A large toy brand needs a remote-controlled walking toy robot with a five-barrel dart cannon in its chest. It is for school-age children who play on living-room floors. At the handset's command it strides forward on its legs, fires while walking or standing, lights its visor and speaks. Head, shoulders, elbows and ear fins are set by hand and must stay put.

Children grab a leg or the cannon while it runs, and lift the toy by a hand or a foot. Neither may break it. Its blue, white and black must not rub off. Parents change the cells with a screwdriver, and no screw may get lost.

The brand supplies the infrared handset (38 kHz) and the darts (1 g, shaft 4.3 mm). It reopens the price every year: we start at USD 14 ex works without cells and must find 3 % a year after that. Tooling is paid separately.

| Target | Value |
|---|---|
| Volume | 60,000 a year |
| Height, arms down | 300 ± 10 mm |
| Carton room, arms down | 240 mm wide, 150 mm deep |
| Mass with cells | at most 800 g |
| Supply | alkaline AA cells, rated 6 V, 4 W |
| Walking speed, hard floor | at least 20 mm/s |
| Five darts fired | within 3 s |
| Energy put into a dart | at most 80 mJ |
| Pull on a hand or foot, for seconds | 70 N |
| Sideways pull on head or foot | 20 N |
| Leg or cannon held while driven | no damage |
| Use | indoors, 0 to 40 °C |
| Standards | ASTM F963, IEC 62115 |

## Design

**What a child does to it**

Hands load this toy far more than walking does. At 300 mm height the hips come 150 mm above the sole. A 20 N sideways pull low on a foot then gives 20 × 140 = 2,800 N mm at the hip. A 70 N pull on a fist, 44 mm outside the chest's flank, gives 3.1 N m at the shoulder. A held leg or cannon must let its drive slip before the motor stalls.

**Shuffle or step**

A robot that lifts its feet must bring its weight over one foot. The legs stand 28 mm from the middle and the inner tyre edges 15.6 mm, so the body would have to rock that far at every step. I keep both feet down. Each has two wheels, and a pawl on the rear one lets it roll forward only. While one foot stands, the other rolls ahead.

With a stiff ankle the sole would tilt 6.3° and lift one axle by 56 × sin 6.3° = 6 mm. A levelling rod, 110 mm between pivots like the leg, makes a parallelogram that keeps the sole flat.

**A crank above the hip**

A crank 45 mm below the hip would sit at 105 mm, outside a body that ends at 120 mm. I put it 30 mm above the hip, where it works a lever on the thigh. A throw of 3.3 mm moves the foot 2 × 3.3 × 110/30 = 24.2 mm. Two cranks half a turn apart drive the legs.

Both legs hang on one 6 mm steel shaft. The sideways pull bends it to 2,800/21.2 = 132 MPa. A moulded ABS pivot of that size would break at about 40 MPa.

**Two drives from one set of gears**

One reversing motor could walk one way and fire the other, but not both at once. Two identical 1.5 W motors can, within the 4 W rating. As each runs one way only, one transistor per motor is enough.

A moulded worm at about 40 % efficiency would give the cannon 1 × 184 × 0.4 = 74 N mm, too little to cock it once the striker rubs. Four spur meshes keep 0.9⁴ = 66 %. All six compound gears are the same piece, and both drives share the clutch dog and hub. In the trains only the final wheels (38 and 56 teeth), the clutch springs and the output shafts differ. The price aim decides this.

| Output | Needs | Motor gives at 4,500 rpm | Clutch slips | Motor stalls |
|---|---|---|---|---|
| Walking, 125:1 | 17 N mm (0.2 × 7 N × 110/30 × 3.3) | 82 N mm | 88 N mm | 160 N mm |
| Cannon, 184:1 | 74 N mm (8.5 N × 15 × tan 30°: ramp 20°, friction 10°), up to 100 with striker friction | 120 N mm | 167 N mm | 240 N mm |

The last mesh carries most: 167/14 = 12 N on the cannon's wheel. It is 4.3 mm wide, the others 2 mm. The crank and rotor hubs run in the gearbox walls, 6.4 in 6.5 mm. Two clips keep the clutch spring's thrust within the shaft.

**One striker for five barrels**

Five strikers would need five springs and five releases. I turn the barrels past one striker. Five ramps on the rotor's own rim draw it back 6 mm and drop it as each barrel passes, so the rotor is in time whichever way it goes on its square. The spring rises from 4.5 to 8.5 N and gives back 6.5 × 6 = 39 mJ a shot.

**Poses held by rubber**

Detents would fix the poses and wear. Squeezed O-rings hold any angle. The shoulder's 2 mm ring has 1.6 mm of room. An arm of 50 g held level needs at most 0.05 × 9.81 × 113 = 55 N mm; I estimate that the ring holds 400 N mm.

**Colour in the plastic, seams for the moulds**

Paint rubs off and costs a mask and a spray for each toy, so each colour is its own ABS moulding. Limbs split along their middle, so that pivots and holes lie either in the parting or along the mould's opening. Most moulds then open without slides.

| Pieces | Material | Process |
|---|---|---|
| Shells, trims, elbow links, rotor, gearbox halves | ABS | injection moulding, walls mostly 1.4 to 1.7 mm, outer draft mostly 0.6 to 1° |
| Gears, clutch dogs and hubs, cranks, rotor hub, striker, wheels, pawls | acetal | injection moulding, gates off running faces |
| Levelling rods | PA6-GF30 | injection moulding |
| Receiver window | red PC | injection moulding |
| Tyres | TPE | injection moulding |
| Motor pinions | brass | turned and hobbed |
| Crank, cannon and leg shafts | free-cutting steel | sawn bar, grooved on the lathe |
| Clutch and striker springs | spring steel | coiled |
| Board | FR4 | reflow soldered |

Bought: motors, pins, clips, washers, O-rings, screws, the cover's insert, battery contacts, switch, speaker, lamp and infrared receiver.

**Cells and wires**

Four AA cells stand side by side behind the backpack, which is their cover. A two-by-two block would reach 14.6 mm deeper, into the board's place. The cover has three hooks and a captive M2.5 screw in a brass insert.

No wire enters an arm or leg. Four cores pass through the hollow neck to speaker and lamp. Only the supply's two cores cross the torso's seam, with a loop so that the back can be plugged in first.

**Building and opening it**

1. Close both gearboxes, then press on the cranks and the rotor hub.
2. Close each foot round its wheels, pawl and rod, then each leg and arm.
3. Screw the cannon gearbox into the front torso and add the rotor.
4. Hang the legs on the walking gearbox, clip them on and lay it in.
5. Add board, head and arms, plug in, and screw the back on.

Nearly all screws are one size, 2.2 × 6.5 mm. For service the back comes off first.

**Check against the brief**

| Target | Verdict |
|---|---|
| 60,000 a year | met by the moulds: 60,000 shots at about 30 s take 500 h, and even the eight tyres of each toy, from a single cavity, 4,000 h; assembly is still to be timed |
| Height 300 ± 10 mm | met: 298 mm, 309 with the ear fins turned up |
| 240 × 150 mm | met: about 210 wide, 122 deep at full stride |
| 800 g | met: budget 655 g; the pieces add up nearer 705 g |
| 6 V, 4 W | not yet met: with the sound at its full 0.9 W, all running would take 2 × 1.5 + 0.9 + 0.15 (logic) = 4.05 W, lamp not counted. So the controller must hold the sound to 0.45 W while both motors run, which isn't in the model yet: 3 + 0.45 + 0.15 = 3.6 W leaves 0.4 W for the lamp, which takes 6 × 0.02 = 0.12 W. Speech is softer then |
| 20 mm/s | met on paper: 29 mm/s, about 24 when the pawl loses a full tooth (3.9 mm) each step |
| Five darts in 3 s | met: one turn, 2.4 s |
| 80 mJ | met: the spring gives 39 mJ a shot |
| Brand's darts and handset | met by size: 4.5 mm bores narrow to 4.1 mm to grip the 4.3 mm shaft, receiver 38 kHz; the grip is to be tested |
| 70 N and 20 N pulls | hip shaft holds: even if its 5 mm clip groove took the full moment, it would see 2,800/12.3 = 228 MPa, and drawn 11SMnPb30 this thin yields at 440 MPa or more; the moulded joints are to be tested |
| Held leg or cannon | both clutches slip below stall; to be tested, above all with a leg held near the end of its stroke, where the crank pushes hardest; its force there has to be worked out first |
| Poses stay | to be tested |
| Colours | met: moulded in |
| No lost screw | met: the cover's screw is captive |
| 0 to 40 °C, standards | to be tested, drops included |
| USD 14, 3 % a year | not costed, which must be done before release; served by shared gears, motors and clutch parts, unpainted ABS and few slides |

Weak spots, of which I accept the first:

- It walks straight ahead only. Turning would need a further drive.
- With little friction in its grease, the cannon's clutch may slip at about 110 N mm, close to the 100 that cocking can take. This stays open: a spring a fifth stronger would slip at 132 to 200 N mm, still below stall, but isn't drawn yet.

Nor do I accept a diode on the board that overheats if both motors stall in spite of their clutches. With the sound held down, motors, sound, logic and lamp then draw 2 × 0.5 + 0.075 + 0.025 + 0.02 = 1.12 A. The 1.1 A fuse may let that through for long, and a 1 A diode would be 12 % overloaded. So the diode must be a 3 A Schottky; the model gives it no rating so far. At a drop of about 0.4 V and 100 K/W to the air it warms by 1.12 × 0.4 × 100 = 45 K, to 85 °C in air of 40 °C. It may reach 125 °C, which leaves 40 K for the motors' warmth inside the torso. Whether their 6 W when stalled stay within that is still to be calculated.

design.py (build123d, millimetres) builds the pieces and their assembly, and ends with product, the parts list, where each made piece names the folder of its shop programs. Its other words: bodies: what moves as one, the first standing still; joins: how the copies of a body hold; joints: a tree, each at 0 in the pose drawn; stops: copies that meet at the end of a range; loops: pins that close a linkage; couples: gears, screws, belts and cables; followers: pushed along until they touch; rolls: how it runs on the floor; springs: their two ends; cables: drawn only; order: each copy with the way it comes from, and how far; show: about six seconds of the product at work; along: threaded on before the wire is fixed; yearly: how many are made in a year; spec: the ratings, loads, sizes and flows of such a product; drives: what moves each axis; tools: tool points with their payload. Part 1 of 4:

FILE: design.py
"""Remote-controlled walking toy robot with a five-barrel chest cannon.

x runs to the robot's left, y to its back, z up; heights are measured from the sole.
A shell half is drawn lying on its parting plane: X across, Y up, Z the way that its mould opens.
A *_form(g) is the outer body of a shell, grown by g; the same form at -WALL is the room inside it.
"""

import math
from functools import cache
from itertools import combinations

from build123d import *


def slope(degrees):
    return math.tan(math.radians(degrees))


def polar(radius, degrees, about=(0, 0)):
    return about[0] + radius * math.cos(math.radians(degrees)), about[1] + radius * math.sin(math.radians(degrees))


def flipped(points):
    return [(-p[0], *p[1:]) for p in points]


def both(points):
    """The right half of an outline or a set of corners, completed by its mirror image."""
    return list(points) + [p for p in flipped(points)[::-1] if p[0]]


def pair(outline):
    return [outline, flipped(outline)]


def box(x0, x1, y0, y1):
    return [(x0, y0), (x1, y0), (x1, y1), (x0, y1)]


# ---- mouldings
WALL = 1.7  # shells
TRIM_WALL = 1.4  # caps and trims
DRAFT = 1.0  # outer faces, degrees
BOSS_DRAFT = 0.6  # bosses, wells and ribs
SHUT_OFF = 3  # the edges of windows, where cavity and core shut on each other
CORNER = 0.8  # radius of the corners inside a shell
EDGE = 1.2  # the armour's edges are broken as far as this radius would
BELOW = 4  # a form reaches so far past its parting plane before it is trimmed
CEMENT = 0.04  # bond line under a cemented trim
PLAY = 0.15  # between shells that close round each other
RUB = 0.05  # a face that an O-ring draws against its mate is drawn so far off it
LINE_W, LINE_DEPTH = 0.7, 0.35  # panel lines
PEG_D, PEG_HOLE = 2.4, 2.6  # pegs of the trims
LEAD_IN = 0.6  # chamfers and ramps that lead a pin or an O-ring in
CLOSE, PRESS, PIN_PRESS = 0.1, 0.06, 0.04  # the leg linkage, on the diameter: play, interference of its shafts and of its pins

# ---- tapping screws: (thread, length, pilot, clearance hole, well, boss)
SMALL = (2.2, 6.5, 1.7, 2.4, 4.6, 4.4)
LARGE = (2.6, 8, 2.1, 2.8, 5.2, 5.2)
SEAT = 1.5  # plastic under a screw's head
TUBE_WALL = 1.1  # round a screw well
SPIGOT = 1.0  # a boss enters the opposite tube so far and locates the halves
FLUSH = -SPIGOT  # where a boss meets its tube if the tube ends on the parting

# ---- torso: Z is the distance from the seam, toward the front in the front half and toward the back in the rear half
SHOULDER_Z, SHOULDER_X = 218, 46  # axis, and the chest's flank
CANNON_Z, DOME_Z = 209, 170.5
CHEST_RIM = [(43.5, 242), (46, 234), (46, 200), (43.5, 189)]
RIBS_RIM = [(41, 196), (41, 181), (37, 177)]
WAIST_RIM = [(32, 186), (32, 158)]
BELT_RIM = [(37.5, 168), (40, 160), (40, 151)]
CROTCH_RIM = [(17, 156), (17, 122.5), (14.5, 120)]
CHEST_FRONT = both(CHEST_RIM + [(43, 241.5, 16.5), (22, 241.5, 21), (36, 234, 26.5), (20, 233, 31), (44.5, 217, 29.5), (18, 222, 36), (33, 212, 36),
                                (43.5, 202, 26), (43, 190, 19), (29, 190, 30), (16, 189.6, 35.5)])
RIBS_FRONT = both(RIBS_RIM + [(40.5, 195, 18), (40, 181.5, 19), (27, 177.5, 26), (29, 195, 30), (17, 177.5, 31), (13, 195, 35.5), (11, 180, 35.5)])
WAIST_FRONT = both(WAIST_RIM + [(31, 185, 12), (31, 159, 12), (24, 185, 23), (24, 159, 23), (14, 185, 28), (12, 159, 28)])
BELLY = both([(18, 182), (18, 168), (14, 162.5), (0, 159.5), (16, 181, 28), (16, 170, 29), (13, 181, 30.5), (13.5, 172, 30.5),
              (11.5, 164.6, 30.5), (0, 161.6, 30.5)])
BELT_FRONT = both(BELT_RIM + [(40, 144), (37, 167.5, 8), (39.5, 164, 10), (39.7, 144.4, 10), (29.5, 164, 24.5), (29.7, 144.4, 24.5), (25, 163, 26.5),
                              (27, 144.6, 27), (8, 156.5, 32), (14, 144.6, 32)])
CROTCH_FRONT = both(CROTCH_RIM + [(16.5, 155, 27), (11.5, 155, 32), (11.5, 135, 32), (16.5, 123, 22.5), (11, 120.6, 27)])
CHEST_REAR = both(CHEST_RIM + [(43, 241.6, 12), (44.5, 233, 24), (44.5, 217, 32.5), (43, 203, 29), (43, 190, 19), (30, 240, 28), (30, 227, 36),
                               (30, 211, 38), (30, 190, 34)])
RIBS_REAR = both(RIBS_RIM + [(40.5, 195, 24), (40.5, 181.5, 24), (30, 195, 31), (30, 177.6, 30)])
WAIST_REAR = both(WAIST_RIM + [(31.4, 185, 30), (31.4, 159, 30), (26, 185, 38), (26, 159, 38)])
BELT_REAR = both(BELT_RIM + [(40, 133.6), (37, 167.3, 22), (38, 163, 37), (39.2, 152, 41), (39.2, 134.4, 41), (31, 164, 42.5),
                             (34, 152, 43.5), (34, 134.4, 43.5)])
CROTCH_REAR = both(CROTCH_RIM + [(16.3, 155, 38), (16.3, 123.2, 36), (12, 120.8, 42), (12, 124, 45), (12, 155, 47)])
TAIL = both([(17, 159.5), (17, 124), (16, 158.6, 44), (13, 154, 50), (13, 144.5, 50), (16, 124.8, 41), (13, 124.8, 45.6)])
PACK_FRAME = both([(32.8, 240.6), (32.8, 175.5), (32, 239.8, 44), (32, 176.3, 44)])
PACK_LEDGE = both([(22, 241.8), (22, 230), (21, 241, 37), (21, 238, 41), (21, 231, 41)])
PACK_LATCH = both([(14, 180), (13, 166), (0, 161), (9, 179, 44), (8, 165.5, 44), (0, 163, 44)])
SKIRT_FRONT, SKIRT_REAR = [(0, 151), (24, 149.5), (33, 144)], [(0, 151), (9, 150), (44, 137)]  # lower edge over the thighs: (Z, height)
ARCH_X = (14, 17.05, 46)  # an arch starts inside the crotch, under the skirt's edge on the crotch's flank, and ends beyond the belt
ARCH_STEP = {True: 25, False: 39}  # Z at which it leaves the crotch's wall: front, rear
COLLAR_X = (23.5, 37)
COLLAR_FRONT, COLLAR_REAR = [(0, 245), (18, 244.6), (23.5, 243), (28.5, 235.5)], [(0, 245), (25, 244.5), (33, 241)]  # ridge: (Z, height)
COLLAR_PLATE = [(24.6, 244), (35.9, 244), (35.9, 240.5), (33.5, 236.4), (27, 236.4), (24.6, 240.5)]
HIP_EAR = (44.4, 160)
HIP_BLOCK = [(30.5, 171.3), (39.5, 171.3), (41.6, 169), (41.6, 143), (30.5, 143)]
HIP_BLOCK_FRONT, HIP_BLOCK_REAR = (HIP_BLOCK + [(x, y, depth) for x, y in HIP_BLOCK] for depth in (11, 16))
HIP_STEP = [(x, y, z) for x in (34, 41) for y in (134.5, 154.5) for z in (0, 31)]
CHEST_PANEL = [(35.5, 232.2), (23.7, 232), (18.8, 225.5), (23.3, 217), (23.8, 210), (31.5, 213.8)]
CHEST_PANEL_PEGS = [(27, 228.5), (28, 217)]
WAIST_TRIM = [(24, 162.5), (30, 162.5), (32, 158.5), (36.5, 158.5), (36.5, 150.5), (31, 149.5), (26, 140), (17.4, 140), (17.4, 152), (22.5, 157)]
WAIST_TRIM_PEGS = [(28, 157), (22, 145)]
HIP_BARS, HIP_BAR_D, HIP_BAR_L = (161, 154), 3.2, 19
BELLY_PLATE, BELLY_Z = both([(0, 177), (12, 174.5), (10, 166), (0, 163.5)]), 30.5
DOME_D = 8.4
DOME_FLAT = 4.5  # from the axis to the flat on its flange that takes the gate
BUCKLE_Z, BUCKLE_PEGS = 32, [(0, 141), (0, 148)]
BEZEL_R, BEZEL_FACE, BEZEL_SEAT = 23, 43.5, 33.2
BEZEL_SCREWS = [polar(21.2, a, (0, CANNON_Z)) for a in (205, 335)]  # their heads clear the wall of the rotor's well
ROTOR_R, ROTOR_REAR, ROTOR_FACE, ROTOR_RIM, BARREL_TIP = 16, 35, 41, 44, 45.6
BARRELS, BARREL_CIRCLE, BARREL_D, BARREL_BORE = 5, 9.5, 7.4, 4.5
BARREL_PITCH = 360 / BARRELS
# A slot for the striker splits each barrel's rear into two fingers, which grip a dart's 4.3 mm shaft and seat it on their ledges
BARREL_REAR, DART_SEAT, DART_GRIP, BARREL_SLOT = 32.6, 33.6, 4.1, 3
RAMP_FOOT, RAMP_TOP, RAMP_ARC, RAMP_R = 34.5, 28, 68, 15  # the ramps on the rotor's rear rim: ends, degrees, mean radius
HUB_SQUARE, HUB_END = 5, 37  # carries the rotor
ROTOR_WELL = 27.6  # floor behind the rotor
STRIKER_R, STRIKER_ANGLE = 12, 18  # the striker's axis about the rotor's; at rest it lies between two barrels
STRIKER_D, STRIKER_L, STRIKER_BORE, STRIKER_CAP = 7.6, 10, 5.6, 1.6  # its hollow body
STRIKER_BLADE, NOSE_FLAT, STRIKER_PIN, STRIKER_STROKE, STRIKER_PUSH = 3, 0.8, 2.4, 6, 3.5  # it drives a dart so far off its seat
TORSO_SCREWS = [joint for s in (1, -1) for joint in ((s * 37.3, 233.6, 9), (s * 35, 184, 9, 270, 90 - 90 * s))]
EAR_SCREWS = [(s * HIP_EAR[0], HIP_EAR[1]) for s in (1, -1)]
GEARBOX_SCREWS = [(s * 19.5, 161) for s in (1, -1)]
GEARBOX_FOOT = 36.1  # where the walking gearbox meets the rear shell
GEARBOX_PEGS = (160, 183)  # heights
NECK_R, NECK_FLANGE, NECK_STOP_X, NECK_TURN = 7.5, 9.3, 8.75, 30
CHEST_TOP, NECK_FLANGE_Z = CHEST_RIM[0][1], (236.9, 239.1)
NECK_FALL = 0.2  # the underside of the chest's top falls so far from the seam to the edge of the neck's bore
TRUNNION_R, TRUNNION_FLANGE, FLANGE_X = 9, 12, (40, 42.25)
SHOULDER_RIM = 20  # radius of the round seat on the flank
SHOULDER_PAD = 43.8  # the face inside the flank that the shoulder's O-ring rubs on
CELL_X, CELL_Y = (-21.9, -7.3, 7.3, 21.9), 35.2  # four AA cells, IEC LR6
BAY = (29.6, 178.6, 234.8, 27.6)  # half width, bottom, top, floor
SWITCH, SWITCH_Z = (12.7, 6.7, 6.4), 121.8  # slide switch SS12D10 under the crotch
KNOB_W, KNOB_H, SWITCH_TRAVEL, SWITCH_PITCH = 3.9, 3, 2.2, 4.7
CONTACTS = [(-21.9, 0), (-14.6, 1), (0, 0), (14.6, 1), (21.9, 0)]  # X, and which end of the bay
BRIDGE_TAB = 7  # the upper contacts' tabs stand beside the cover's hooks
COVER_SEAT, COVER_T = 42.6, 1.5
COVER_SCREW, LATCH_FLOOR, COVER_SLIDE = (0, 170.7), 40.5, 1.5
CAPTIVE = (2.5, 10, 1.8, 6)  # the cover's screw: thread, length, waist and its length
CAPTIVE_HOLE = 2.1  # the thread is driven through the cover once; then the waist turns freely in it and the screw can't drop out
INSERT_D, INSERT_L, INSERT_TOP = 3.5, 4, 36  # brass, M2.5
SLEEVE_D, SLEEVE_BORE = 4.8, 2.7  # under the cover's tab: it bears on the insert, and the loosened thread backs into it
TAB_LIFT = 0.1  # the tab stands so far off the latch's floor, so that the screw clamps the sleeve
COVER_HOOKS, HOOK_HALF = (-14.6, 0, 14.6), 2.6  # between the cells
CELL_RIBS = (194, 218)  # heights of the cover's ribs that hold the cells down
BOARD_SCREWS, BOARD_Y = [(-10, 227.2), (14.6, 199)], 21.2  # on the lid of the cannon's gearbox
# forks that pinch the leads: (X, Y, Z of their tips, the direction of the leads)
LEAD_FORKS = {True: [(13, 170, 19.5, 0), (-26.5, 191, 24.2, 45)], False: [(-9, 150, 33, 90), (-8, 191, 22, 90)]}
POD = [(12.5, 233), (28.5, 233), (28.5, 181), (12.5, 181), (14, 230, 11), (27.3, 230, 11), (14, 222, 13), (27.3, 222, 13), (14, 201, 15.7),
       (27.3, 201, 15.7), (14, 181.6, 4.5), (27.3, 181.6, 4.5)]
POD_LUG = [(16, 231.5), (25, 231.5), (25, 215), (16, 215), (17.3, 230.5, 15), (23.7, 230.5, 15), (17.5, 228.5, 17), (23.5, 228.5, 17),
           (17.5, 220, 17), (23.5, 220, 17)]
PACK_SPINE = both([(18, 233.5), (18, 206), (17.5, 224, 8.5), (17.5, 209, 8.5), (17.5, 233, 3)])
PACK_KEEL = both([(9, 213), (9, 182), (6.5, 207.5, 11), (6.5, 186, 9)])
BUCKLE_WINGS = both([(11.8, 146.8), (11, 136.8), (10.2, 145.8, 3), (9.2, 138, 2.4)])
BUCKLE_CREST = both([(3.8, 152.6), (6.6, 146), (5, 137.4), (2.8, 151, 3.2), (5.2, 146, 4.4), (3.6, 138.6, 3.9)])
BEZEL_HOOD = both([(17.5, 233.3), (8.5, 236.4), (13, 222), (17, 232.9, 31.8), (8.3, 235.8, 31.5), (6.5, 229.5, 40),
                   (12.3, 226.5, 39.5), (12, 223, 40)])
BEZEL_CHIN = both([(13, 193), (10, 181.6), (12.2, 192.3, 39.4), (9.4, 182.3, 38.4)])
CHIN_TAB = box(-6, 6, 180.3, 184.8)
BEZEL_LUG = [(19, 207.5), (24, 207), (27, 201), (23, 193), (17, 191), (15, 196), (19, 206.7, 40), (23.2, 206.3, 39.5), (26, 201, 38.6),
             (22.5, 193.8, 38.6), (17.2, 191.8, 39.5), (16, 196, 41), (19.5, 202.5, 42.4), (17.6, 196.5, 42.4)]

# ---- head
HELMET = [(243, 8, 12, 9), (250, 16.6, 21.5, 18), (258, 18.8, 23, 20), (266, 20.3, 23, 21.6), (274, 21.1, 23.2, 22.2), (282, 20.4, 22.4, 21),
          (290, 16.4, 17, 16.4), (296, 8.5, 8.5, 8.5)]  # height, half width, front, rear
CHIN_Z, CROWN_Z = 245.5, 294
RIDGE_R, RIDGE_X, RIDGE_END = 20.3, (11.2, 15.4), 9  # the helmet's two arcs, about the ears' axis
VISOR_TOP = [(4.4, 273.4), (6.5, 276), (9, 277.9), (12, 278.8), (14.8, 278.2)]
VISOR = both(VISOR_TOP + [(16.3, 268.3), (9.1, 262.2), (5.2, 265.8)])
BROW = [(x - 0.1, y + 0.3) for x, y in VISOR_TOP] + [(18.6, 278.3), (17.6, 281.6), (12, 283), (5.4, 282)]
CHEEK = [(5, 265.4), (9.1, 261.8), (17.5, 268.6), (17.5, 265), (9.5, 257), (5, 255)]
TEMPLE, TEMPLE_STUDS = [(7.2, 285), (9, 283.6), (13.4, 286), (13.4, 290), (9.6, 290.6)], [(9.2, 285.6), (11.6, 286.8), (9.8, 288.4), (12.2, 289)]
MASK = both([(5.5, 265.5), (9, 261), (8.5, 253), (4.6, 265, 26), (7.6, 261, 24.4), (7.4, 253.4, 24), (3, 253.4, 25.4)])
CREST = both([(3.9, 273.6), (5.6, 286), (5, 291.6), (3.2, 274.8, 27.4), (4.7, 286, 24.6), (4.2, 291, 20.5)])
CREST_RING = (0, 282.4)
CREST_PEG = (0, 276)
NAPE = [(256, 19.6, 21.6), (258, 21.1, 23.4), (260.5, 21.7, 24.2), (263, 21.6, 24), (265, 21.2, 22.9)]  # height, half width, rear
NAPE_REACH = 8.4  # its ends come so far in front of the seam
HEAD_SCREWS = [(0, 281.5, 5), (13.6, 260.5, FLUSH, 0), (-13.6, 260.5, FLUSH, 180)]
JAW = (249.8, 24, 36)  # height and distance from the seam of the hose's middle, and the tilt of its plane
JAW_PATH, JAW_D = [(8.5, 0), (12.4, 0), (14.6, 7), (18.6, 11), (19.6, 16.4)], 4.2
EAR_Z, EAR_X = 276, 21.9
EAR_POSE = (25, 47)  # left, right; forward from plumb
EAR_PIVOT, EAR_SEAT, EAR_PAD = 6, 18.15, 19.3  # the pivot, its inner end, and the face that its O-ring rubs on
EAR_LEAD_IN = (0.8, 18)  # the cone on the pivot's end that the O-ring goes over: length, degrees
EAR_WASHER = (2.7, 8, 0.8)  # DIN 9021 M2.5: bore, outside, thickness
EAR_FIN = [(-11, 0), (-6, 7.3), (3, 7.8), (10, -4.6), (8, -11), (-5.5, -12.5), (-11, -8.5), (-9.4, -0.4, 3.8), (-5.2, 5.8, 3.8), (2.2, 6.2, 3.8),
           (8.2, -4.6, 3.8), (6.6, -9.8, 3.8), (-9.4, -7.6, 3.8), (-4.8, -11, 3.8), (-2, 0.5, 5.8), (-1, -6, 5.8)]
EAR_BLADE = [(-5.6, -9), (8.2, -9), (5.5, -21), (2.5, -31.6), (-2.5, -31.8), (-4.2, -21), (-4.2, -9.4, 4.3), (6.4, -9.4, 4.3), (4, -21, 4.1),
             (1.6, -30.2, 2.6), (-1.6, -30.4, 2.6), (-2.8, -21, 4.1)]
EAR_STUDS = [(2.2, 3), (5.8, -5.6)]
SPEAKER_D, SPEAKER_Z, SPEAKER_T, SPEAKER_FACE = 20, 267.3, 4, 15
LAMP = (262, 13)  # height of its flange and distance from the seam

# ---- legs: X is the robot's y, Y its height, Z the distance from the leg's seam
LEG_X = 28
HIP = (2, 150)
ANKLE = (2, 40)
ROD_OFFSET = (18, -11)  # from each leg pivot to the levelling rod's
ROD_TOP, ROD_FOOT = [(p[0] + ROD_OFFSET[0], p[1] + ROD_OFFSET[1]) for p in (HIP, ANKLE)]
LEG_LENGTH = HIP[1] - ANKLE[1]
THROW, CRANK_RISE, CRANK_PIN = 3.3, 30, 5  # the crank lies above the hip and works a lever
STRIDE, FULL_STRIDE = (math.degrees(angle(THROW / CRANK_RISE)) for angle in (math.atan, math.asin))  # with the crank pins level, and at most
PIVOT_D, PIVOT_BORE, PIVOT_SEAT = 3, 3.2, 3.1  # steel pins
ROD_T, ROD_W, ROD_EYE, ROD_SLEEVE = 4, 6, 8.2, 10.4  # the upper eye stands out of the thigh as a sleeve
ROD_PATH = [(0, 0), (-8, -15), (-8, -69), (0, -LEG_LENGTH)]  # cranked to pass the knee
LEVER_T, LEVER_W, LEVER_ENDS = 3, 20, (154.5, 189)  # it tapers from this width at the hip by the leg's swing
LEG_SHAFT_D, LEG_SHAFT_L, ROD_SHAFT_D, ROD_SHAFT_L = 6, 67, 5, 60
HIP_SOCKET = LEG_SHAFT_L / 2 - LEG_X + 0.2  # depth of the outer thigh's blind bore
HIP_HUB, HIP_FACE = 10.4, 8.4  # the thigh's hub, and its face toward the gearbox
HIP_CLIP, HIP_GROOVE_W = (5, 11, 0.7), 0.75  # DIN 6799 5, between the two halves of the hub: bore, outside, thickness
THIGH = [(86, 1, 16, 9, .85, .9), (98, -7, 20.5, 11.5, .85, .9), (110, -13.5, 26, 13.5, .82, .9), (122, -17, 30.5, 15, .8, .88),
         (134, -16.5, 31, 14.5, .8, .85), (146, -12, 26.4, 9.8, .8, .78), (158, -4, 14, 7, .8, .8)]
THIGH_INNER = [(*row[:3], min(row[3], depth), *row[4:]) for row, depth in zip(THIGH, (9, 10, 10.2, 10.2, 10, 8.6, 6.5))]  # flat beside the crotch
THIGH_TOP = 156
KNEE_LINE = ((-10, 106), (20, 93))  # where the thigh meets the shin
TONGUE_PLAN, TONGUE_HALF = [(-5, 108), (-5, 81), (-1, 77), (18.5, 77), (18.5, 100)], 8
THIGH_TONGUE = [(x, y, z) for z in (0, TONGUE_HALF) for x, y in TONGUE_PLAN]
KNEE_SCREW, KNEE_POST, KNEE_POST_D = (2.5, 95.5, FLUSH), (2, 83.5), 6.8  # both pass through the tongue; the knee disc hides the screw
THIGH_RIBS = (106, 2.1, 17)  # lowest, pitch, count
KNUCKLE, KNUCKLE_R, KNUCKLE_W = (19.5, 99), 7.8, 9.5
THIGH_SCREW_FRONT, THIGH_SCREW_REAR = (-5, 143, 0.5), (23, 124, 1)
KNEE, KNEE_D, KNEE_SEAT, KNEE_H = (0.5, 103), 22, 12.5, 8.5
KNEE_PEG_R, KNEE_PEG_TURN = 6, 54  # forward from below the disc's centre
KNEE_PEG = polar(KNEE_PEG_R, 270 - KNEE_PEG_TURN, KNEE)
SHIN = [(-10, 106), (-23, 92), (-24, 86), (-11, 60), (-1.6, 43), (31, 43), (31, 56), (25, 85), (20, 93),
        (-9.5, 105.5, 9), (-22.6, 91.6, 6), (-23.6, 86, 6), (-10.6, 60, 7), (-1.2, 43.4, 11), (30.6, 43.4, 12), (30.6, 56, 12), (24.6, 85, 12),
        (19.6, 92.8, 11.5), (-16, 86, 13.5), (-6, 101, 13.5), (-4, 62, 13.5), (2.2, 43.6, 13.5), (16, 43.6, 13.5), (14, 93, 13.5)]
SHIN_CHEEK = [(-3.5, 52), (-3.5, 38), (0, 35), (7, 35), (22, 41), (22, 52), (-3.5, 52, 13.4), (-3.5, 38, 13.4), (0, 35, 13.4), (7, 35, 13.4),
              (22, 41, 13.4), (22, 52, 13.4)]
SHIN_FAIRING = [(-8, 72), (15, 72), (14, 48), (0, 48), (-7.5, 71.5, 13), (14.5, 71.5, 13), (13.5, 48.5, 13), (0.5, 48.5, 13), (-2, 70, 17),
                (9, 70, 17), (4, 49, 13.8), (11, 49, 13.8)]
CALF_DOME, CALF_DOME_R, CALF_DOME_H = (3, 79.5), 14.5, 20.3
SHIN_SCREWS = [(-13, 94, FLUSH, 137), (24, 54, FLUSH)]
CALF = [(15.5, 70), (17, 77), (35.8, 75), (37, 62), (19, 52), (16.5, 70, 15.4), (18, 76, 15.4), (35.3, 74, 15), (36.5, 62.5, 15), (20, 53.5, 15.4)]
CALF_SCREW, CALF_PEG = (32.2, 68.3, FLUSH, 5), (21, 66)
CUFF = [(-16.5, 31.5), (-16, 47), (36, 46), (38, 32), (15, 30), (-5, 30.3),
        (-16, 32, 16), (-15.4, 46.5, 14.5), (35.4, 45.6, 15), (37.5, 32.4, 16.5), (-8, 31, 19.6), (-8, 46.4, 17.8), (6, 30.6, 21),
        (6, 46.2, 19), (22, 31, 20), (22, 46, 18.2)]
CUFF_HUMP = [(-16, 38), (-18.3, 50), (-17, 58), (-12.5, 63), (-2, 59), (1, 38), (-15.8, 38.3, 8), (-18, 50, 7.5), (-16.7, 58, 7.5),
             (-12.4, 62.6, 7.5), (-2.3, 58.7, 8.5), (0.7, 38.3, 8.5)]
CUFF_LUG = [(-15, 38), (-13, 51), (1, 51.5), (1, 38), (-14, 38.5, 15), (-12, 50.5, 15), (-5, 51, 17), (0.5, 46, 17), (0.5, 38.5, 17)]
CUFF_BOSS, CUFF_BOSS_D, CUFF_BAND = (-6.6, 43), 10, 37
CUFF_SCREW, CUFF_PEG = (-12.7, 53, FLUSH, 175), (18, 43)
SOLE = [(-49.5, 0.5), (-49, 7), (45, 7), (45.5, 0), (-28, 0),
        (-49.2, 0.9, 16), (-48.7, 6.7, 16), (-45, 0.9, 19.8), (-45, 6.6, 19.5), (-28, 0.5, 21.8), (-28, 6.6, 21.5), (0, 0.5, 22.6), (0, 6.6, 22.3),
        (22, 0.5, 22.2), (22, 6.6, 21.9), (41, 0.5, 20.5), (41, 6.6, 20.2), (45.2, 0.4, 16.5), (44.7, 6.7, 16.5)]
TOE = [(-48.5, 1), (-47.5, 12), (-43.5, 23.5), (-23, 29.3), (-12, 27), (-12, 1),
       (-48.2, 1.4, 16), (-45, 1.4, 19.2), (-43, 23, 12.5), (-40.5, 22, 15), (-23, 28.8, 13), (-23, 25.5, 17), (-26, 1.4, 21.3),
       (-12.5, 1.4, 21.5), (-12.5, 25, 17)]
INSTEP = [(-29, 1), (-22, 29.3), (-15, 28), (4, 25.3), (27, 24.8), (39, 1),
          (-28.5, 1.4, 21.2), (-21.7, 28.8, 13.5), (-22.5, 25.5, 17.2), (-15, 27.5, 14.5), (4, 24.8, 17), (26.6, 24.4, 17), (0, 1.4, 22),
          (22, 1.4, 21.6), (38.4, 1.4, 20.2)]
HEEL = [(18, 1), (18, 24.7), (40.5, 24.7), (43.5, 14), (44.7, 1), (18.5, 1.4, 21.4), (18.5, 24.3, 16.8), (37, 24.3, 16), (40.2, 24.3, 13),
        (41, 1.4, 19.9), (44.4, 1.4, 16.3)]
TOE_BUMPER = [(-49, 5), (-48.2, 13), (-35, 13), (-31, 5)]
HEEL_BUMPER = [(30, 5), (30, 10), (44.7, 10), (45, 5)]
FOOT_PLATE = [(-29, 0.9), (-29, 5.5), (-21, 5.5), (1, 19.5), (20, 13), (21.5, 0.9), (15.5, 0.9), (15.5, 3.5), (-17, 3), (-20, 0.9)]
FOOT_RIVETS = [(1, 15.6, 19.5), (15.6, 10.6, 20.5), (-25.6, 3.2, 22.1), (18.4, 3.2, 22.5)]  # dimples: X, Y, floor
TOWER = [(-4, 18), (-3, 42), (1, 45), (13, 43), (28.5, 34), (30, 18), (-3.7, 18.3, 11.4), (-2.7, 42, 11.4), (1, 44.7, 11.4), (13, 42.7, 11.4),
         (28.2, 33.8, 11.4), (29.7, 18.3, 11.4)]
FOOT_SCREWS = [(-42.6, 4.8, FLUSH, 270), (38.6, 4.8, FLUSH, 270), (-13, 21.5, FLUSH)]
RIDE, TYRE_D, TYRE_W, WHEEL_W, WHEEL_SEAT = 1, 15, 6, 26, 9
AXLES = [(-29, TYRE_D / 2 - RIDE), (27, TYRE_D / 2 - RIDE)]
AXLE_NOSE = (5.1, 0.8)  # a wheel runs against this step on its boss, and its gate passes outside it: diameter, height
RATCHET_R, RATCHET_DEPTH, RATCHET_TEETH, RATCHET_W = 6.5, 1.1, 12, 4
PAWL = (AXLES[1][0] + 8, AXLES[1][1] + 9.5)  # pivot
PAWL_LIFT = 82  # thrown up so far, it meets the foot and still falls back

# ---- arms: X points away from the body, Y up, Z to the front
SHOULDER_POSE, ELBOW_POSE, ELBOW_BEND = (14.6, -9.6), (62, 5), 80  # left, right
ELBOW, SPLAY = (76, 179), 10
UPPER_ARM = [(190, 56, 91, 11.5, .95, .72), (201, 53, 89.6, 13.8, .95, .72), (212, 48, 89, 17.3, .95, .72), (223, 43, 90.6, 21.3, .95, .68),
             (232, 41, 90.8, 22, .95, .66), (241, 42, 87.4, 21, .95, .7), (250, 44, 79, 18.5, .95, .75)]
DISC_AT, DISC_TILT, DISC_D = (84, 234.6), 16, 22
PAULDRON = [(53.5, 246.4), (49, 234), (53.5, 223.5), (62, 220), (69, 214), (74, 205), (76.8, 194.2), (95, 198), (95, 221.5),
            polar(11.8, DISC_TILT - 90, DISC_AT), polar(12.3, DISC_TILT + 90, DISC_AT)]
SHOULDER_CAP = [(74.5, 249), (74.5, 237), (86.5, 225), (96, 225), (96, 249)]  # sunk round the disc
ARM_CORE = [(56, 232), (58, 205), (65.6, 187.2), (86, 191), (84, 232), (56.5, 231, 16), (66, 187.6, 8.5), (78, 189.8, 8.5), (74, 231, 16),
            (85, 191.3, 4.5), (83, 231, 8)]
INNER_ARM = [(50.5, 244), (50, 208), (60.5, 186.6), (66.5, 187.6), (67.5, 190), (62, 244),
             (51, 243.5, 15.5), (51, 222, 18.2), (50.3, 208, 16.4), (60.7, 186.9, 11), (66, 188, 11), (66.8, 190, 11.6),
             (61.5, 243.5, 15.5), (63.2, 222, 18.2)]
COLLAR_R = 17.3
ARM_PEG, ARM_PEG_D = (70.8, 209.5), 4.5  # this peg and the upper screw's tube lock the upper arm in two eyes of the inner arm
BUTTON = (59.2, 235.8)
UPPER_SCREWS, INNER_SCREW = [(*BUTTON, 12), (81.5, 202.6, 2)], (56.6, 206.5, FLUSH)
HOSE_ENDS, HOSE_D, HOSE_SUNK, HOSE_RIBS = ((66, 219), (72.6, 189.4)), 12, 1.6, 11
HOSE_ROOM = [(63.9, 218), (68.7, 213.9), (73.7, 204.9), (76.5, 194), (77.6, 190), (68.3, 188.4), (67.8, 190)]  # between the blue shell and the black
ARMPIT_HOSE = (12.6, 7.6, 5)  # length, width, ribs
ARMPIT_PEGS = (3.8, 8.8)  # along it
BARREL_R, BARREL_ENDS, LINK_X, LINK_W = 9.3, (-16, 13), -1.5, 8
STUB_D, STEM_W, STEM_T, STEM_TOP = 6, 9, 6.6, 12.6
TAIL_T, TAIL_END, CROSS_HALF, CROSS_Y = 5, 21.4, 6.3, (12.9, 14.9)  # the stem goes on as a tail with a cross bar
GATE_ROOM = 0.7  # beyond the tail's end, for the stub of its gate
FOREARM = [(-14, -3), (-16.5, -20), (-16, -44), (-15, -49), (11, -49), (11.5, -44), (13.5, -8), (12, -3),
           (-13.5, -3.5, 6), (11.5, -3.5, 6), (-15.5, -20, 7), (-15.5, -44, 7), (-14.5, -48.9, 7), (-10, -10, 12), (8, -10, 12.5),
           (-9, -24, 13.5), (7.5, -24, 13.5),
           (-10, -48.9, 11), (8, -48.9, 11), (10.8, -44, 8), (12.8, -9, 7)]
WRIST = [(2, -45), (2, -49.2), (12.5, -49.2), (14.5, -47.5), (13.5, -45), (2.3, -45.3, 11.8), (2.3, -49.1, 11.8), (11.5, -49.1, 11.8),
         (13.5, -47.3, 11.2), (12.8, -45.3, 11.5)]
FOREARM_SCREWS = [(-12, -3.5, FLUSH, 180), (9, -3.5, FLUSH, 0), (-2, -39.5, 2)]
FOREARM_BOSS = (-23, 9.5)  # height and radius of the round boss on the inner side
SHIELD_X = 9  # the shield's frame: X across, Y up, Z outward from here
SHIELD = [(-46, 12.8, 4.8), (-30, 14.7, 9.8), (-14, 16.2, 12.8), (-2, 15.3, 14.4), (11, 13.4, 15.2)]  # height, half width, depth
SHIELD_ENDS = (-44.2, 9)
SHIELD_EDGE = ((-11, 0), (8.5, 12.5))  # its upper edges rise from the rings: (Y, Z)
SHIELD_RING = (-13.5, 7)
SHIELD_POSTS, SHIELD_POST_D = [(-18, 4.3), (-35, 3.4)], 8  # hollow, with a shoulder on the forearm: height, and Z of the shoulder
SHIELD_SPIGOT = (6, 4.5, 3.4)  # diameter, length, bore
BOSS_AT, BOSS_Z, BOSS_TILT, BOSS_D, BOSS_H = -14, 12.4, 9, 24.4, 5.2
BOSS_PEG = (0, -11.5)
FIST_X, FIST_NECK = -2, 6  # the fist's frame: X to the back, Y up, Z outward from its seam
FIST_BACK = [(-10.5, -49.4), (-13, -58), (-12.8, -68.4), (12.8, -68.4), (13, -58), (10.5, -49.4), (-9.5, -50.3, 8), (9.5, -50.3, 8), (-12, -58, 10),
             (12, -58, 10), (-12.1, -68, 10.2), (12.1, -68, 10.2)]
FIST_PALM = [(-10.5, -49.4), (-13, -58), (-12.8, -68.4), (12.8, -68.4), (13, -58), (10.5, -49.4), (-9, -50.3, 9), (9, -50.3, 10), (-12, -58, 9),
             (11.5, -58, 10.5), (-12.1, -68, 8), (12.1, -68, 8)]
THUMB = [(-11, -52), (-13, -58), (-13, -67), (-4, -67), (-4, -52), (-12.6, -58, 9), (-12, -62, 16), (-12, -66.7, 15.5),
         (-5, -66.7, 15.5), (-5, -61, 16), (-5, -53, 9)]
FINGERS, FINGER_PITCH, FINGER_TIP = 4, 6.3, -73
FIST_FLANGE = (-47.1, -45.7)  # heights; it lies inside the forearm
FIST_PEGS = [(-3.6, -58), (3.6, -58)]

# ---- gearboxes: Z runs along the shafts, the case lies below Z = 0 and the lid above
MODULE, PINION_TEETH, WHEEL_TEETH, SHIFT, BACKLASH = 0.5, 10, 32, 0.35, 0.1  # the backlash comes off the wheels' teeth
WALK_TEETH, CANNON_TEETH = 38, 56
STAGE = MODULE * (PINION_TEETH + WHEEL_TEETH) / 2
GEAR_W, PINION_W, FINAL_W = 2, 5, 4.3
FINAL_SKIRT, FINAL_RIM = 2.2, 1.8  # the final wheel's rim reaches so far down round the clutch, and is so thick under its teeth
GEAR_PIN_L, GEAR_PIN_SEAT = 14, 4  # ISO 2338, and how deep it stands in the case
PINION_L, PINION_BORE, KNURL_D = 4, 2, 2.02  # the brass pinion is pressed on the knurled end of the motor's shaft
GEAR_Z = (8.6, 6, 3.4)  # underside of each compound gear's wheel, from the motor on
CLUTCH_Z, MOTOR_Z = 0.8, 3  # the final wheel's clutch face; the motor's face
CASE_DEPTH, LID_DEPTH, BOX_WALL = 23.9, 14.7, 1.6
WALK_SHIFT = (CASE_DEPTH - LID_DEPTH) / 2  # centres the walking gearbox
KEEL_HALF = 14.6
# shaft across flats; the hubs that are pressed on it and run in the walls; the cannon shaft's rear end
HEX, HUB_D, HUB_PROUD, HUB_GRIP, JOURNAL_D = 3, 6.4, 0.3, 0.08, 2.9
HUB_SWELL = 0.05  # a hub is moulded so much under size, and swells to size as it is pressed on
CLIP, GROOVE_W = (2.3, 6, 0.6), 0.7  # DIN 6799 2.3: bore, outside, thickness
# the clips' outer faces: the shaft carries the clutch spring's thrust between them
CLIP_Z = (BOX_WALL - CASE_DEPTH + 0.6, LID_DEPTH - BOX_WALL - 0.6)
SHAFT_ENDS = {True: (-27.95, 18.75), False: (-28.5, 15)}  # walking, cannon
GRIP_RINGS, GRIP_RING_D, SHAFT_CHAMFER = (1.6, 3.6), 2.6, 0.5  # grooves in a shaft's end, into which the hub creeps
DOG_D, DOG_T, DOG_TEETH, DOG_RISE, DOG_RADII = 12.4, 2.8, 10, 0.6, (4.2, 6)
DOG_TOOTH = (0.8, 0.15)  # a tooth's root and crest, as shares of the pitch
SPLINE_CORE, SPLINE_R, SPLINE_W, SPLINE_FLANGE = 5.6, 3.7, 1.6, 1.2  # the dog slides on the four ribs of a hub, well out from the axis
CRANK = (HIP[0], HIP[1] + CRANK_RISE)
CRANK_FACE = LEG_X - LEVER_T - 0.3
CANNON_FRONT = CASE_DEPTH
WALK_PLAN = [(-18, 157), (-18, 186), (-14, 189.5), (-7, 192.2), (11, 192.2), (20, 182.5), (30, 171), (30, 150.6), (12, 150.6), (-14, 153.8)]
WALK_KEEL = [(-10, 158), (25, 158), (25, 137), (22.2, 134.2), (16, 134.2), (-4, 144)]
HOOD_WALL, HOOD_REACH, HOOD_ENDS = 1.8, 29, (162, 190)  # over each crank and lever: it keeps the leads out, and its sides stop the leg
STOP_GAP = 0.1  # between the lever at full stride and the hood
WALK_SCREWS = [(-13.4, 184.4, FLUSH, 100, 180), (17.4, 179, FLUSH, 50), (-13.6, 158.6, FLUSH, 180, 250)]
CANNON_PLAN = [(-16.6, 202), (-20, 222), (-12, 231), (4, 236.2), (22, 232), (36.2, 218), (37.8, 200), (36, 192.5), (-7, 192.5)]
CANNON_SCREWS = [(-14.4, 222.5, FLUSH, 150), (32.7, 215.8, FLUSH, 20)]
# X, Y and the depth at which each ear stands on its boss; where the chest slopes back, the boss rises to take the whole screw
CANNON_EARS = [(-24, 201, CANNON_FRONT), (-21.5, 229.5, CANNON_FRONT), (32.8, 227.8, 21.5)]
EAR_RIBS = [(8.2, 10), (7, -42), (5.4, 225)]  # each rib's length and direction
CANNON_REST = (31, 195.2)  # a post of the chest bears the case beside the motor
STRIKER_FLOOR = 3  # of the striker's pocket, from the parting

# ---- board and bought parts
BOARD_W, BOARD_H, BOARD_T, BOARD_R, BOARD_Z, BOARD_HOLE_D = 48, 36, 1.6, 1.5, 213, 2.4
BOARD_HOLES = [(-x, z - BOARD_Z) for x, z in BOARD_SCREWS]
PLUGS = {"supply": (12, -BOARD_H / 2, 270, 2, 1.5), "walk": (-5, -BOARD_H / 2, 270, 2, 1), "cannon": (-BOARD_W / 2, -4, 180, 2, 1),
         "head": (2, BOARD_H / 2, 90, 4, 1),
         "receiver": (BOARD_W / 2, -5,
                      0, 3, 1)}  # sockets on the board's edges, Molex Pico-Lock and JST SH: X, Y, the way that they face, poles, pitch
WIRE_D = 0.7  # AWG 28
CLUTCH_SPRINGS = {True: (10, 1, 26, 8), False: (10, 1, 31, 6.5)}  # walking, cannon: outside, wire, free length, coils
STRIKER_SPRING = (5.3, 0.6, 28, 19)  # 4.5 N forward, 8.5 N drawn back: 39 mJ a shot
DOG_Z = CLUTCH_Z - DOG_RISE - 0.02
CLUTCH_SEAT = CLIP_Z[0] + CLIP[2] + SPLINE_FLANGE
CLUTCH_SPRING_L = DOG_Z - DOG_T - CLUTCH_SEAT
STRIKER_STOP, NOSE_TIP = ROTOR_WELL - WALL, RAMP_TOP + STRIKER_STROKE  # its shoulder and its nose at the end of the blow
RAMP_STEP = -math.degrees(math.asin(STRIKER_BLADE / 2 / RAMP_R))  # from a barrel: the nose drops as that barrel stands before the pin
NOSE_ANGLE = BARREL_PITCH / 2 - math.degrees((STRIKER_BLADE / 2 - NOSE_FLAT) / ROTOR_R)  # from a barrel to where the nose rides at rest
STRIKER_LIFT = NOSE_TIP - RAMP_FOOT + (RAMP_FOOT - RAMP_TOP) * (NOSE_ANGLE - RAMP_STEP) / RAMP_ARC + 0.01  # half drawn back
STRIKER_SPRING_L = STRIKER_STOP - STRIKER_LIFT - STRIKER_CAP - STRIKER_FLOOR


# ======================================================================== modelling features


def inset(outline, by):
    """A polygon with its sides moved inward."""
    points = [Vector(*p) for p in outline]
    hand = math.copysign(1, sum(a.cross(b).Z for a, b in zip(points, points[1:] + points[:1])))
    moved = []
    for a, b, c in zip(points[-1:] + points[:-1], points, points[1:] + points[:1]):
        m, n = (Vector(0, 0, hand).cross(v).normalized() for v in (b - a, c - b))
        moved.append(tuple(b + (m + n) * (by / (1 + m.dot(n))))[:2])
    return moved


def stroke(path, width=LINE_W):
    """The outline of a line of even width along a path."""
    points = [Vector(*p) for p in path]
    normals = [Vector(0, 0, 1).cross(b - a).normalized() for a, b in zip(points, points[1:])]
    sides = [(m + n) * (width / 2 / (1 + m.dot(n))) for m, n in zip(normals[:1] + normals, normals + normals[-1:])]
    return [tuple(p + s)[:2] for p, s in zip(points, sides)] + [tuple(p - s)[:2] for p, s in zip(points, sides)][::-1]


def bounded(polygons):
    """The body inside flat faces."""
    return Solid(Shell([Face(Wire.make_polygon(corners)) for corners in polygons]))


def pad(outline, z0, z1, draft=DRAFT, true_at=None):
    """A drafted extrusion that narrows from z0 toward z1 and has the outline's size at true_at."""
    true_at = z0 if true_at is None else true_at
    way = math.copysign(slope(draft), z1 - z0)
    foot, top = ([(*p, z) for p in inset(outline, (z - true_at) * way)] for z in (z0, z1))
    return bounded([foot, top] + [(foot[k - 1], foot[k], top[k], top[k - 1]) for k in range(len(foot))])


def post(at, d, z0, z1, draft=BOSS_DRAFT):
    """A round boss or core pin, d across at its tip z1 and wider toward its root z0."""
    foot, height = Plane((*at[:2], z0), z_dir=(0, 0, z1 - z0)), abs(z1 - z0)
    return Solid.make_cone(d / 2 + height * slope(draft), d / 2, height, foot) if draft else Solid.make_cylinder(d / 2, height, foot)


def turned(profile, place=Plane.XY):
    """A body of revolution about the z axis of place. Profile points are (r, z); (r, z, radius) is reached by an arc."""
    with BuildPart() as body:
        with BuildSketch(Plane.XZ):
            with BuildLine():
                for a, b in zip(profile, profile[1:] + profile[:1]):
                    RadiusArc(a[:2], b[:2], b[2]) if len(b) > 2 else Line(a[:2], b[:2])
            make_face()
        revolve(axis=Axis.Z)
    return place.location * body.part.solid()


def dome(r, z, top):
    """The last point of a profile that runs from (r, z) to the axis as part of a sphere."""
    return 0, top, -(r ** 2 + (top - z) ** 2) / (2 * (top - z))


def along_x(x, y, way=1):
    """A frame on the parting plane whose z axis runs along X; the seam of what is turned about it lies below the parting."""
    return Plane((x, y, 0), x_dir=(0, 0, -1), z_dir=(way, 0, 0))


def along_y(x, y, way=1):
    return Plane((x, y, 0), x_dir=(0, 0, -1), z_dir=(0, way, 0))

def barrel(place, r, z0, z1, lean=DRAFT):
    """A round boss or bore that lies in the parting plane; its ends lean in by the draft."""
    with BuildPart() as body:
        add(turned([(0, z0), (r, z0), (r, z1), (0, z1)], place))
        for z, way in ((z0, -1), (z1, 1)):
            split(bisect_by=Plane(place.origin + place.z_dir * (z - way * 0.001), z_dir=place.z_dir * way + Vector(0, 0, slope(lean))),
                  keep=Keep.BOTTOM)
    return body.part.solid()


@cache
def facet_planes(corners):
    """(normal, distance) of each facet of the convex body that spans the corners. Steep facets get the draft."""
    points, found = [Vector(*p) for p in corners], {}
    flat = [tuple(p) for p in points]
    for a, b, c in combinations(points, 3):
        normal = (b - a).cross(c - a)
        if normal.length > 1e-6:
            (u, v, w), d = tuple(normal.normalized()), normal.normalized().dot(a)
            heights = [u * x + v * y + w * z - d for x, y, z in flat]
            way = 1 if max(heights) < 1e-6 else -1 if min(heights) > -1e-6 else 0
            if way and way * w > -0.999:
                found[frozenset(k for k, h in enumerate(heights) if abs(h) < 1e-6)] = (normal.normalized() * way, d * way)
    planes, crown = [], []
    for on, (normal, d) in found.items():
        if normal.Z < math.sin(math.radians(DRAFT)):
            run = math.hypot(normal.X, normal.Y)
            planes.append((Vector(normal.X / run, normal.Y / run, slope(DRAFT)).normalized(), d / run * math.cos(math.radians(DRAFT))))
        elif sum(points[k].Z == 0 for k in on) > 1:
            planes.append((normal, d))
        else:
            near = [f for f in crown if f[0].normalized().get_angle(normal) < 7 and len(f[1] & on) > 1]
            crown = [f for f in crown if all(f is not n for n in near)] + [(sum((f[0] for f in near), normal), on.union(*(f[1] for f in near)))]
    return planes + [(n.normalized(), sum(n.normalized().dot(points[k]) for k in on) / len(on)) for n, on in crown]


def facet_corners(planes):
    """The polygon that each plane keeps of the body which they all bound."""
    polygons = []
    for normal, d in planes:
        frame = Plane(normal * d, z_dir=normal)
        face = [tuple(frame.origin + frame.x_dir * u + frame.y_dir * v) for u, v in box(-999, 999, -999, 999)]
        for other, limit in planes:
            if other is not normal:
                (a, b, c), kept = tuple(other), []
                over = [a * x + b * y + c * z - limit for x, y, z in face]
                for p, q, s, t in zip(face, face[1:] + face[:1], over, over[1:] + over[:1]):
                    kept += [p] * (s < 1e-6) + ([tuple(u + (v - u) * s / (s - t)
                                                       for u, v in zip(p, q))] if min(s, t) < -1e-6 and max(s, t) > 1e-6 else [])
                face = kept
        polygons.append(face if len(face) > 2 else [])
    return polygons


@cache
def edge_breaks(corners, edge):
    """The planes that break a block's sharper edges."""
    planes, breaks = facet_planes(corners), []
    for ((m, d), face), ((n, e), _) in combinations(zip(planes, facet_corners(planes + [(Vector(0, 0, -1), 0)])), 2):
        shared = [Vector(p) for p in face if abs(n.dot(Vector(p)) - e) < 1e-5]
        if len(shared) == 2 and (shared[0] - shared[1]).length > 1.5 and m.get_angle(n) > 28:
            breaks.append(((m + n).normalized(), (d + e - 2 * edge) / (m + n).length + edge))
    return breaks


@cache
def faceted_body(corners, g, edge, radius):
    planes = facet_planes(corners) + (edge_breaks(corners, edge) if edge and g > -0.6 else [])
    planes = [(n, d + g - radius) for n, d in planes] + [(Vector(0, 0, -1), BELOW)]
    core = bounded(face for face in facet_corners(planes) if face).fix()
    return core.offset_3d([], radius) if radius else core


def faceted(corners, g=0, edge=EDGE, radius=0):
    """A block of armour on the parting plane, grown by g, with its edges broken or rounded to a radius.
    Corners are (x, y) on the parting and (x, y, z) above it."""
    return faceted_body(tuple(corners), g, 0 if radius else edge, radius + g if radius and radius + g > 0.45 else 0)


def shell_block(corners, g, wall=WALL):
    """A block of a shell, grown by g; the room inside it has round corners."""
    return faceted(corners, g, radius=wall + CORNER if g == -wall else 0)


@cache
def way_in(corners, g=PLAY):
    """The window for a block that passes through another shell's wall: its steep sides lean by SHUT_OFF from their upper edges."""
    planes, leaning = [(n, d + g) for n, d in facet_planes(corners)], []
    for (n, d), face in zip(planes, facet_corners(planes + [(Vector(0, 0, -1), 0)])):
        if face and n.Z < math.sin(math.radians(SHUT_OFF)):
            n = (Vector(n.X, n.Y).normalized() + Vector(0, 0, slope(SHUT_OFF))).normalized()
            d = max(n.dot(Vector(p)) for p in face)
        leaning.append((n, d))
    breaks = [(n, d + g) for n, d in edge_breaks(corners, EDGE) if n.Z > 0.2]
    return bounded(face for face in facet_corners(leaning + breaks + [(Vector(0, 0, -1), BELOW)]) if face).fix()


def rounded(body, radius):
    """A well's or a pocket's tool, with every edge rounded but those of its mouth."""
    return body.fillet(radius, body.edges() - body.faces().sort_by(Axis.Z)[-1].edges()).solid()


def flowing(rows, g=0):
    """A smooth body along Y. Rows are (y, x0, x1, depth, fullness at x0, fullness at x1); fullness 0.55 is elliptic, 0.9 nearly square."""
    sections = []
    for k, (y, x0, x1, depth, full0, full1) in enumerate(rows):
        before, after = rows[max(k - 1, 0)], rows[min(k + 1, len(rows) - 1)]
        steep = [math.hypot(1, (after[i] - before[i]) / (after[0] - before[0])) for i in (1, 2, 3)]
        x0, x1, depth, mid = x0 - g * steep[0], x1 + g * steep[1], depth + g * steep[2], (x0 + x1) / 2
        lean0, lean1 = (1.5 * slope(DRAFT) * s for s in steep[:2])
        left = [(x0 - lean0 * 2, y, -2), (x0 + lean0 * depth * full0, y, depth * full0), (mid + (x0 - mid) * full0, y, depth), (mid, y, depth)]
        right = [(mid, y, depth), (mid + (x1 - mid) * full1, y, depth), (x1 - lean1 * depth * full1, y, depth * full1), (x1 + lean1 * 2, y, -2)]
        sections.append(Wire([Edge.make_bezier(*left), Edge.make_bezier(*right), Edge.make_line(right[-1], left[0])]))
    return Solid.make_loft(sections)


def end_plane(a, b, g=0):
    """A drafted face that stands on the parting along the line from a to b; its normal points to the left of that line."""
    out = Vector(0, 0, 1).cross(Vector(*b) - Vector(*a)).normalized()
    return Plane(Vector(*a) + out * g, z_dir=out + Vector(0, 0, slope(DRAFT)))


def relief(skin, outlines, z0=0.5, z1=70):
    """Raised panels: what the outlines enclose of a grown skin."""
    with BuildPart() as panels:
        add([pad(o, z0, z1, BOSS_DRAFT, (z0 + z1) / 2) for o in outlines])
        add(skin, mode=Mode.INTERSECT)
    return panels.part


def recess(floor, outlines, z0, z1):
    """The cutter for sunk panels and panel lines: what the outlines enclose above a shrunk skin."""
    with BuildPart() as cutter:
        add([pad(o, z1, z0, BOSS_DRAFT, (z0 + z1) / 2) for o in outlines])
        add(floor, mode=Mode.SUBTRACT)
    return cutter.part


def clipped(solids, form):
    """Bosses and ribs, ended inside the wall that carries them."""
    with BuildPart() as inside:
        add(solids)
        add(form, mode=Mode.INTERSECT)
    return inside.part


def hollow(room, openings=()):
    """Makes a half shell of the part in hand: takes away what lies below the parting, its room and the openings in its rim."""
    add([Solid.make_box(800, 800, 50, Plane((-400, -400, -50))), room, *openings], mode=Mode.SUBTRACT)


def well(joint, size=SMALL, top=60):
    """The core pin for a screw's head. A screw joint is (x, y, meet, directions of webs to the wall):
    its boss and its tube meet so far inside the half with the boss."""
    return post(joint, size[4], top, SEAT - joint[2])


def webs(joint, width, tip):
    return [pad(stroke([joint[:2], polar(6.5, angle, joint)], width), 60, tip, BOSS_DRAFT, tip) for angle in joint[3:]]


def screw_joints(form, heads=(), tips=(), size=SMALL, extra=(), wall=WALL, cored=45):
    """What a shell gains and loses by its screws: a tube for each whose head lies in it, a boss for each whose tip does
    and extra bosses or ribs; then the wells, bores and pilots."""
    _, _, pilot, clear, well_d, boss_d = size
    tube_d = well_d + 2 * TUBE_WALL
    tubes = [s for j in heads for s in [post(j, tube_d, 60, 0.5)] + webs(j, tube_d - 0.8, 0.6)]
    bosses = [s for j in tips for s in [post(j, boss_d, 60, j[2])] + webs(j, boss_d - 0.6, j[2] + SPIGOT + 0.2)]
    spigots = [post(j, tube_d - 2 * slope(BOSS_DRAFT) * (0.5 + SPIGOT + j[2]), 0.5, -j[2] - SPIGOT) for j in heads]
    bores = [s for j in heads for s in (well(j, size), post(j, boss_d + 0.2, -j[2] - SPIGOT, -j[2]), post(j, clear, -j[2], SEAT - j[2], 0))]
    if tips:
        bores.append(clipped([post(j, pilot + 0.05, j[2] + cored, j[2], -0.5) for j in tips], form(-wall)))
    return [clipped(tubes + bosses + list(extra), form(-wall / 2))] + spigots, bores


def screwed(form, *joints, **sizes):
    """Gives the shell in hand its screw joints."""
    bosses, bores = screw_joints(form, *joints, **sizes)
    add(bosses)
    add(bores, mode=Mode.SUBTRACT)


def other_hand(part):
    """The same half for the other side of its parting plane."""
    return mirror(part, about=Plane.XY)


def holes(places, d=PEG_HOLE, z0=1, z1=70):
    return [post(p, d, z0, z1, 0) for p in places]


def funnel(at, d, z, way=1):
    """The lead-in of a bore whose mouth lies at z and looks that way."""
    return post(at, d - 0.2, z + way * 0.2, z - way * (LEAD_IN + 0.1), 45)


def ring_ramp(place, bore, reach, fall=0):
    """Leads an O-ring in sideways: a ramp along the parting edge of the face that it rubs on, and a chamfer round the half bore.
    The z axis of place runs from that face into the wall. On a drafted face the chamfer drops by fall."""
    ramp = Wire.make_polygon([(1, -reach, -0.15), (1, -reach, LEAD_IN + 0.2), (-6 * LEAD_IN, -reach, -0.15)])
    return [place.location * s for s in (Solid.extrude(Face(ramp), (0, 2 * reach, 0)), post((0, 0), bore - 0.2, -0.1 - fall, 0.45 - fall, 45))]


# ======================================================================== torso


def ridge(profile, x0, x1, bottom=232):
    """Corners of a collar ridge from its side profile."""
    return [(x, y, z) for x in (x0, x1) for z, y in profile + [(0, bottom), (profile[-1][0], bottom)]]


def torso_blocks(front):
    collar = ridge(COLLAR_FRONT if front else COLLAR_REAR, *COLLAR_X)
    if front:
        return [CHEST_FRONT, RIBS_FRONT, WAIST_FRONT, BELLY, BELT_FRONT, CROTCH_FRONT] + pair(collar) + pair(HIP_BLOCK_FRONT)
    sides = pair(collar) + pair(HIP_BLOCK_REAR) + pair(HIP_STEP)
    return [CHEST_REAR, RIBS_REAR, WAIST_REAR, BELT_REAR, CROTCH_REAR, TAIL, PACK_FRAME, PACK_LEDGE, PACK_LATCH] + sides


def rotor_well(g=0):
    well = post((0, CANNON_Z), 2 * (ROTOR_R + 0.5 - g), 50, ROTOR_WELL + g, DRAFT)
    return well.fillet(CORNER - g, well.faces().sort_by(Axis.Z)[0].edges())


def battery_bay(g=0):
    half, low, high, floor = BAY
    return rounded(pad(inset(box(-half, half, low, high), g), 50, floor + g, BOSS_DRAFT, floor), CORNER - g)


def latch_recess(g=0):
    return pad(inset(box(-5.9, 5.9, 165.5, 181), g), 50, LATCH_FLOOR + g, DRAFT, LATCH_FLOOR)


@cache
def torso_form(g, front):
    with BuildPart() as form:
        add([faceted(b, g) if b is PACK_LATCH else shell_block(b, g) for b in torso_blocks(front)])
        add([rotor_well(g)] if front else [battery_bay(g), latch_recess(g)], mode=Mode.SUBTRACT)
    return form.part


@cache
def arch(front):
    """The opening in the skirt over one thigh."""
    edge, belt = (SKIRT_FRONT, BELT_FRONT) if front else (SKIRT_REAR, BELT_REAR)
    depth, hem, lean = edge[-1][0], min(corner[1] for corner in belt) - 0.3, slope(SHUT_OFF)
    (inside, flank, outside), step = ARCH_X, ARCH_STEP[front]
    with BuildPart() as opening:
        with BuildSketch(Plane((inside - 1, 0, 0), x_dir=(0, 0, 1), z_dir=(-1, 0, 0))):
            Polygon((-1, edge[0][1]), *edge[1:], (depth, hem), (-1, hem - (depth + 1) * lean), align=None)
        extrude(amount=-outside)
        with BuildSketch(Plane.XZ):
            Polygon((inside, -2), (outside, -2), (outside - (depth + 3) * lean, depth + 1), (flank, depth + 1),
                    (flank - (depth + 1 - step) * lean, step), (inside, step), align=None)
        extrude(amount=-HIP_EAR[1], mode=Mode.INTERSECT)
    return opening.part.solid()


def torso_openings(front):
    """The skirt's arches over the thighs, the bores for neck and shoulders, the switch's window and the slots for the cover's hooks."""
    found, slot = [arch(front), arch(front).mirror(Plane.YZ)], (KNOB_W + SWITCH_TRAVEL) / 2 + 0.5
    for s in (1, -1):
        found += [barrel(along_x(0, SHOULDER_Z, s), TRUNNION_R + 0.1, 42, 47, SHUT_OFF)]
        found += ring_ramp(along_x(s * SHOULDER_PAD, SHOULDER_Z, s), 2 * TRUNNION_R + 0.2, TRUNNION_FLANGE - 0.5)
    found += ring_ramp(along_y(0, CHEST_TOP - WALL), 2 * NECK_R + 0.2, NECK_FLANGE + 0.3, NECK_FALL)
    found += [barrel(along_y(0, 0), NECK_R + 0.1, 238, 243, SHUT_OFF), pad(box(-slot, slot, 118, 123), -1, KNOB_W / 2 + 0.3, SHUT_OFF, 1)]
    hooks = [box(x - HOOK_HALF - 0.3, x + HOOK_HALF + 0.3, BAY[2] - 0.3, BAY[2] + 2.2) for x in COVER_HOOKS]
    return found + ([] if front else [pad(hook, BAY[3] - WALL - 1, COVER_SEAT - 0.3, SHUT_OFF, COVER_SEAT - 0.3) for hook in hooks])


def striker_place():
    """The striker's axis about the rotor's, seen from the front; X points outward."""
    return Rot(0, 0, STRIKER_ANGLE) * Pos(STRIKER_R, 0)


def striker_blade(g=0):
    return inset(box(-STRIKER_D / 2, STRIKER_D / 2, -STRIKER_BLADE / 2, STRIKER_BLADE / 2), -g)


def torso_holes(front):
    """Straight holes through the wall."""
    if front:
        pegs = both(CHEST_PANEL_PEGS) + BUCKLE_PEGS + both([(8, 170.5)])
        slot = Pos(0, CANNON_Z) * striker_place() * pad(striker_blade(0.1), STRIKER_STOP - 1, ROTOR_WELL + 1, 0)
        return holes(pegs, z0=22) + holes(BEZEL_SCREWS, SMALL[3], 22) + holes([(0, CANNON_Z)], 8.4, 22) + holes([(0, DOME_Z)], 6, 27.5) + [slot]
    tabs = [pad(box(x - 1.6, x + 1.6, y - 0.52, y + 0.52), 29, 24, 0)
            for x, y in ((x + BRIDGE_TAB, BAY[2] - 0.52) if upper else (x, BAY[1] + 0.52) for x, upper in CONTACTS)]
    return holes(both(WAIST_TRIM_PEGS), z0=38) + tabs


def gearbox_well(at):
    return post(at, SMALL[4], 50, GEARBOX_FOOT + SEAT)


def shoulder_seats():
    return [barrel(along_x(0, SHOULDER_Z, s), SHOULDER_RIM, SHOULDER_X - 2.6, SHOULDER_X - 0.1) for s in (1, -1)]
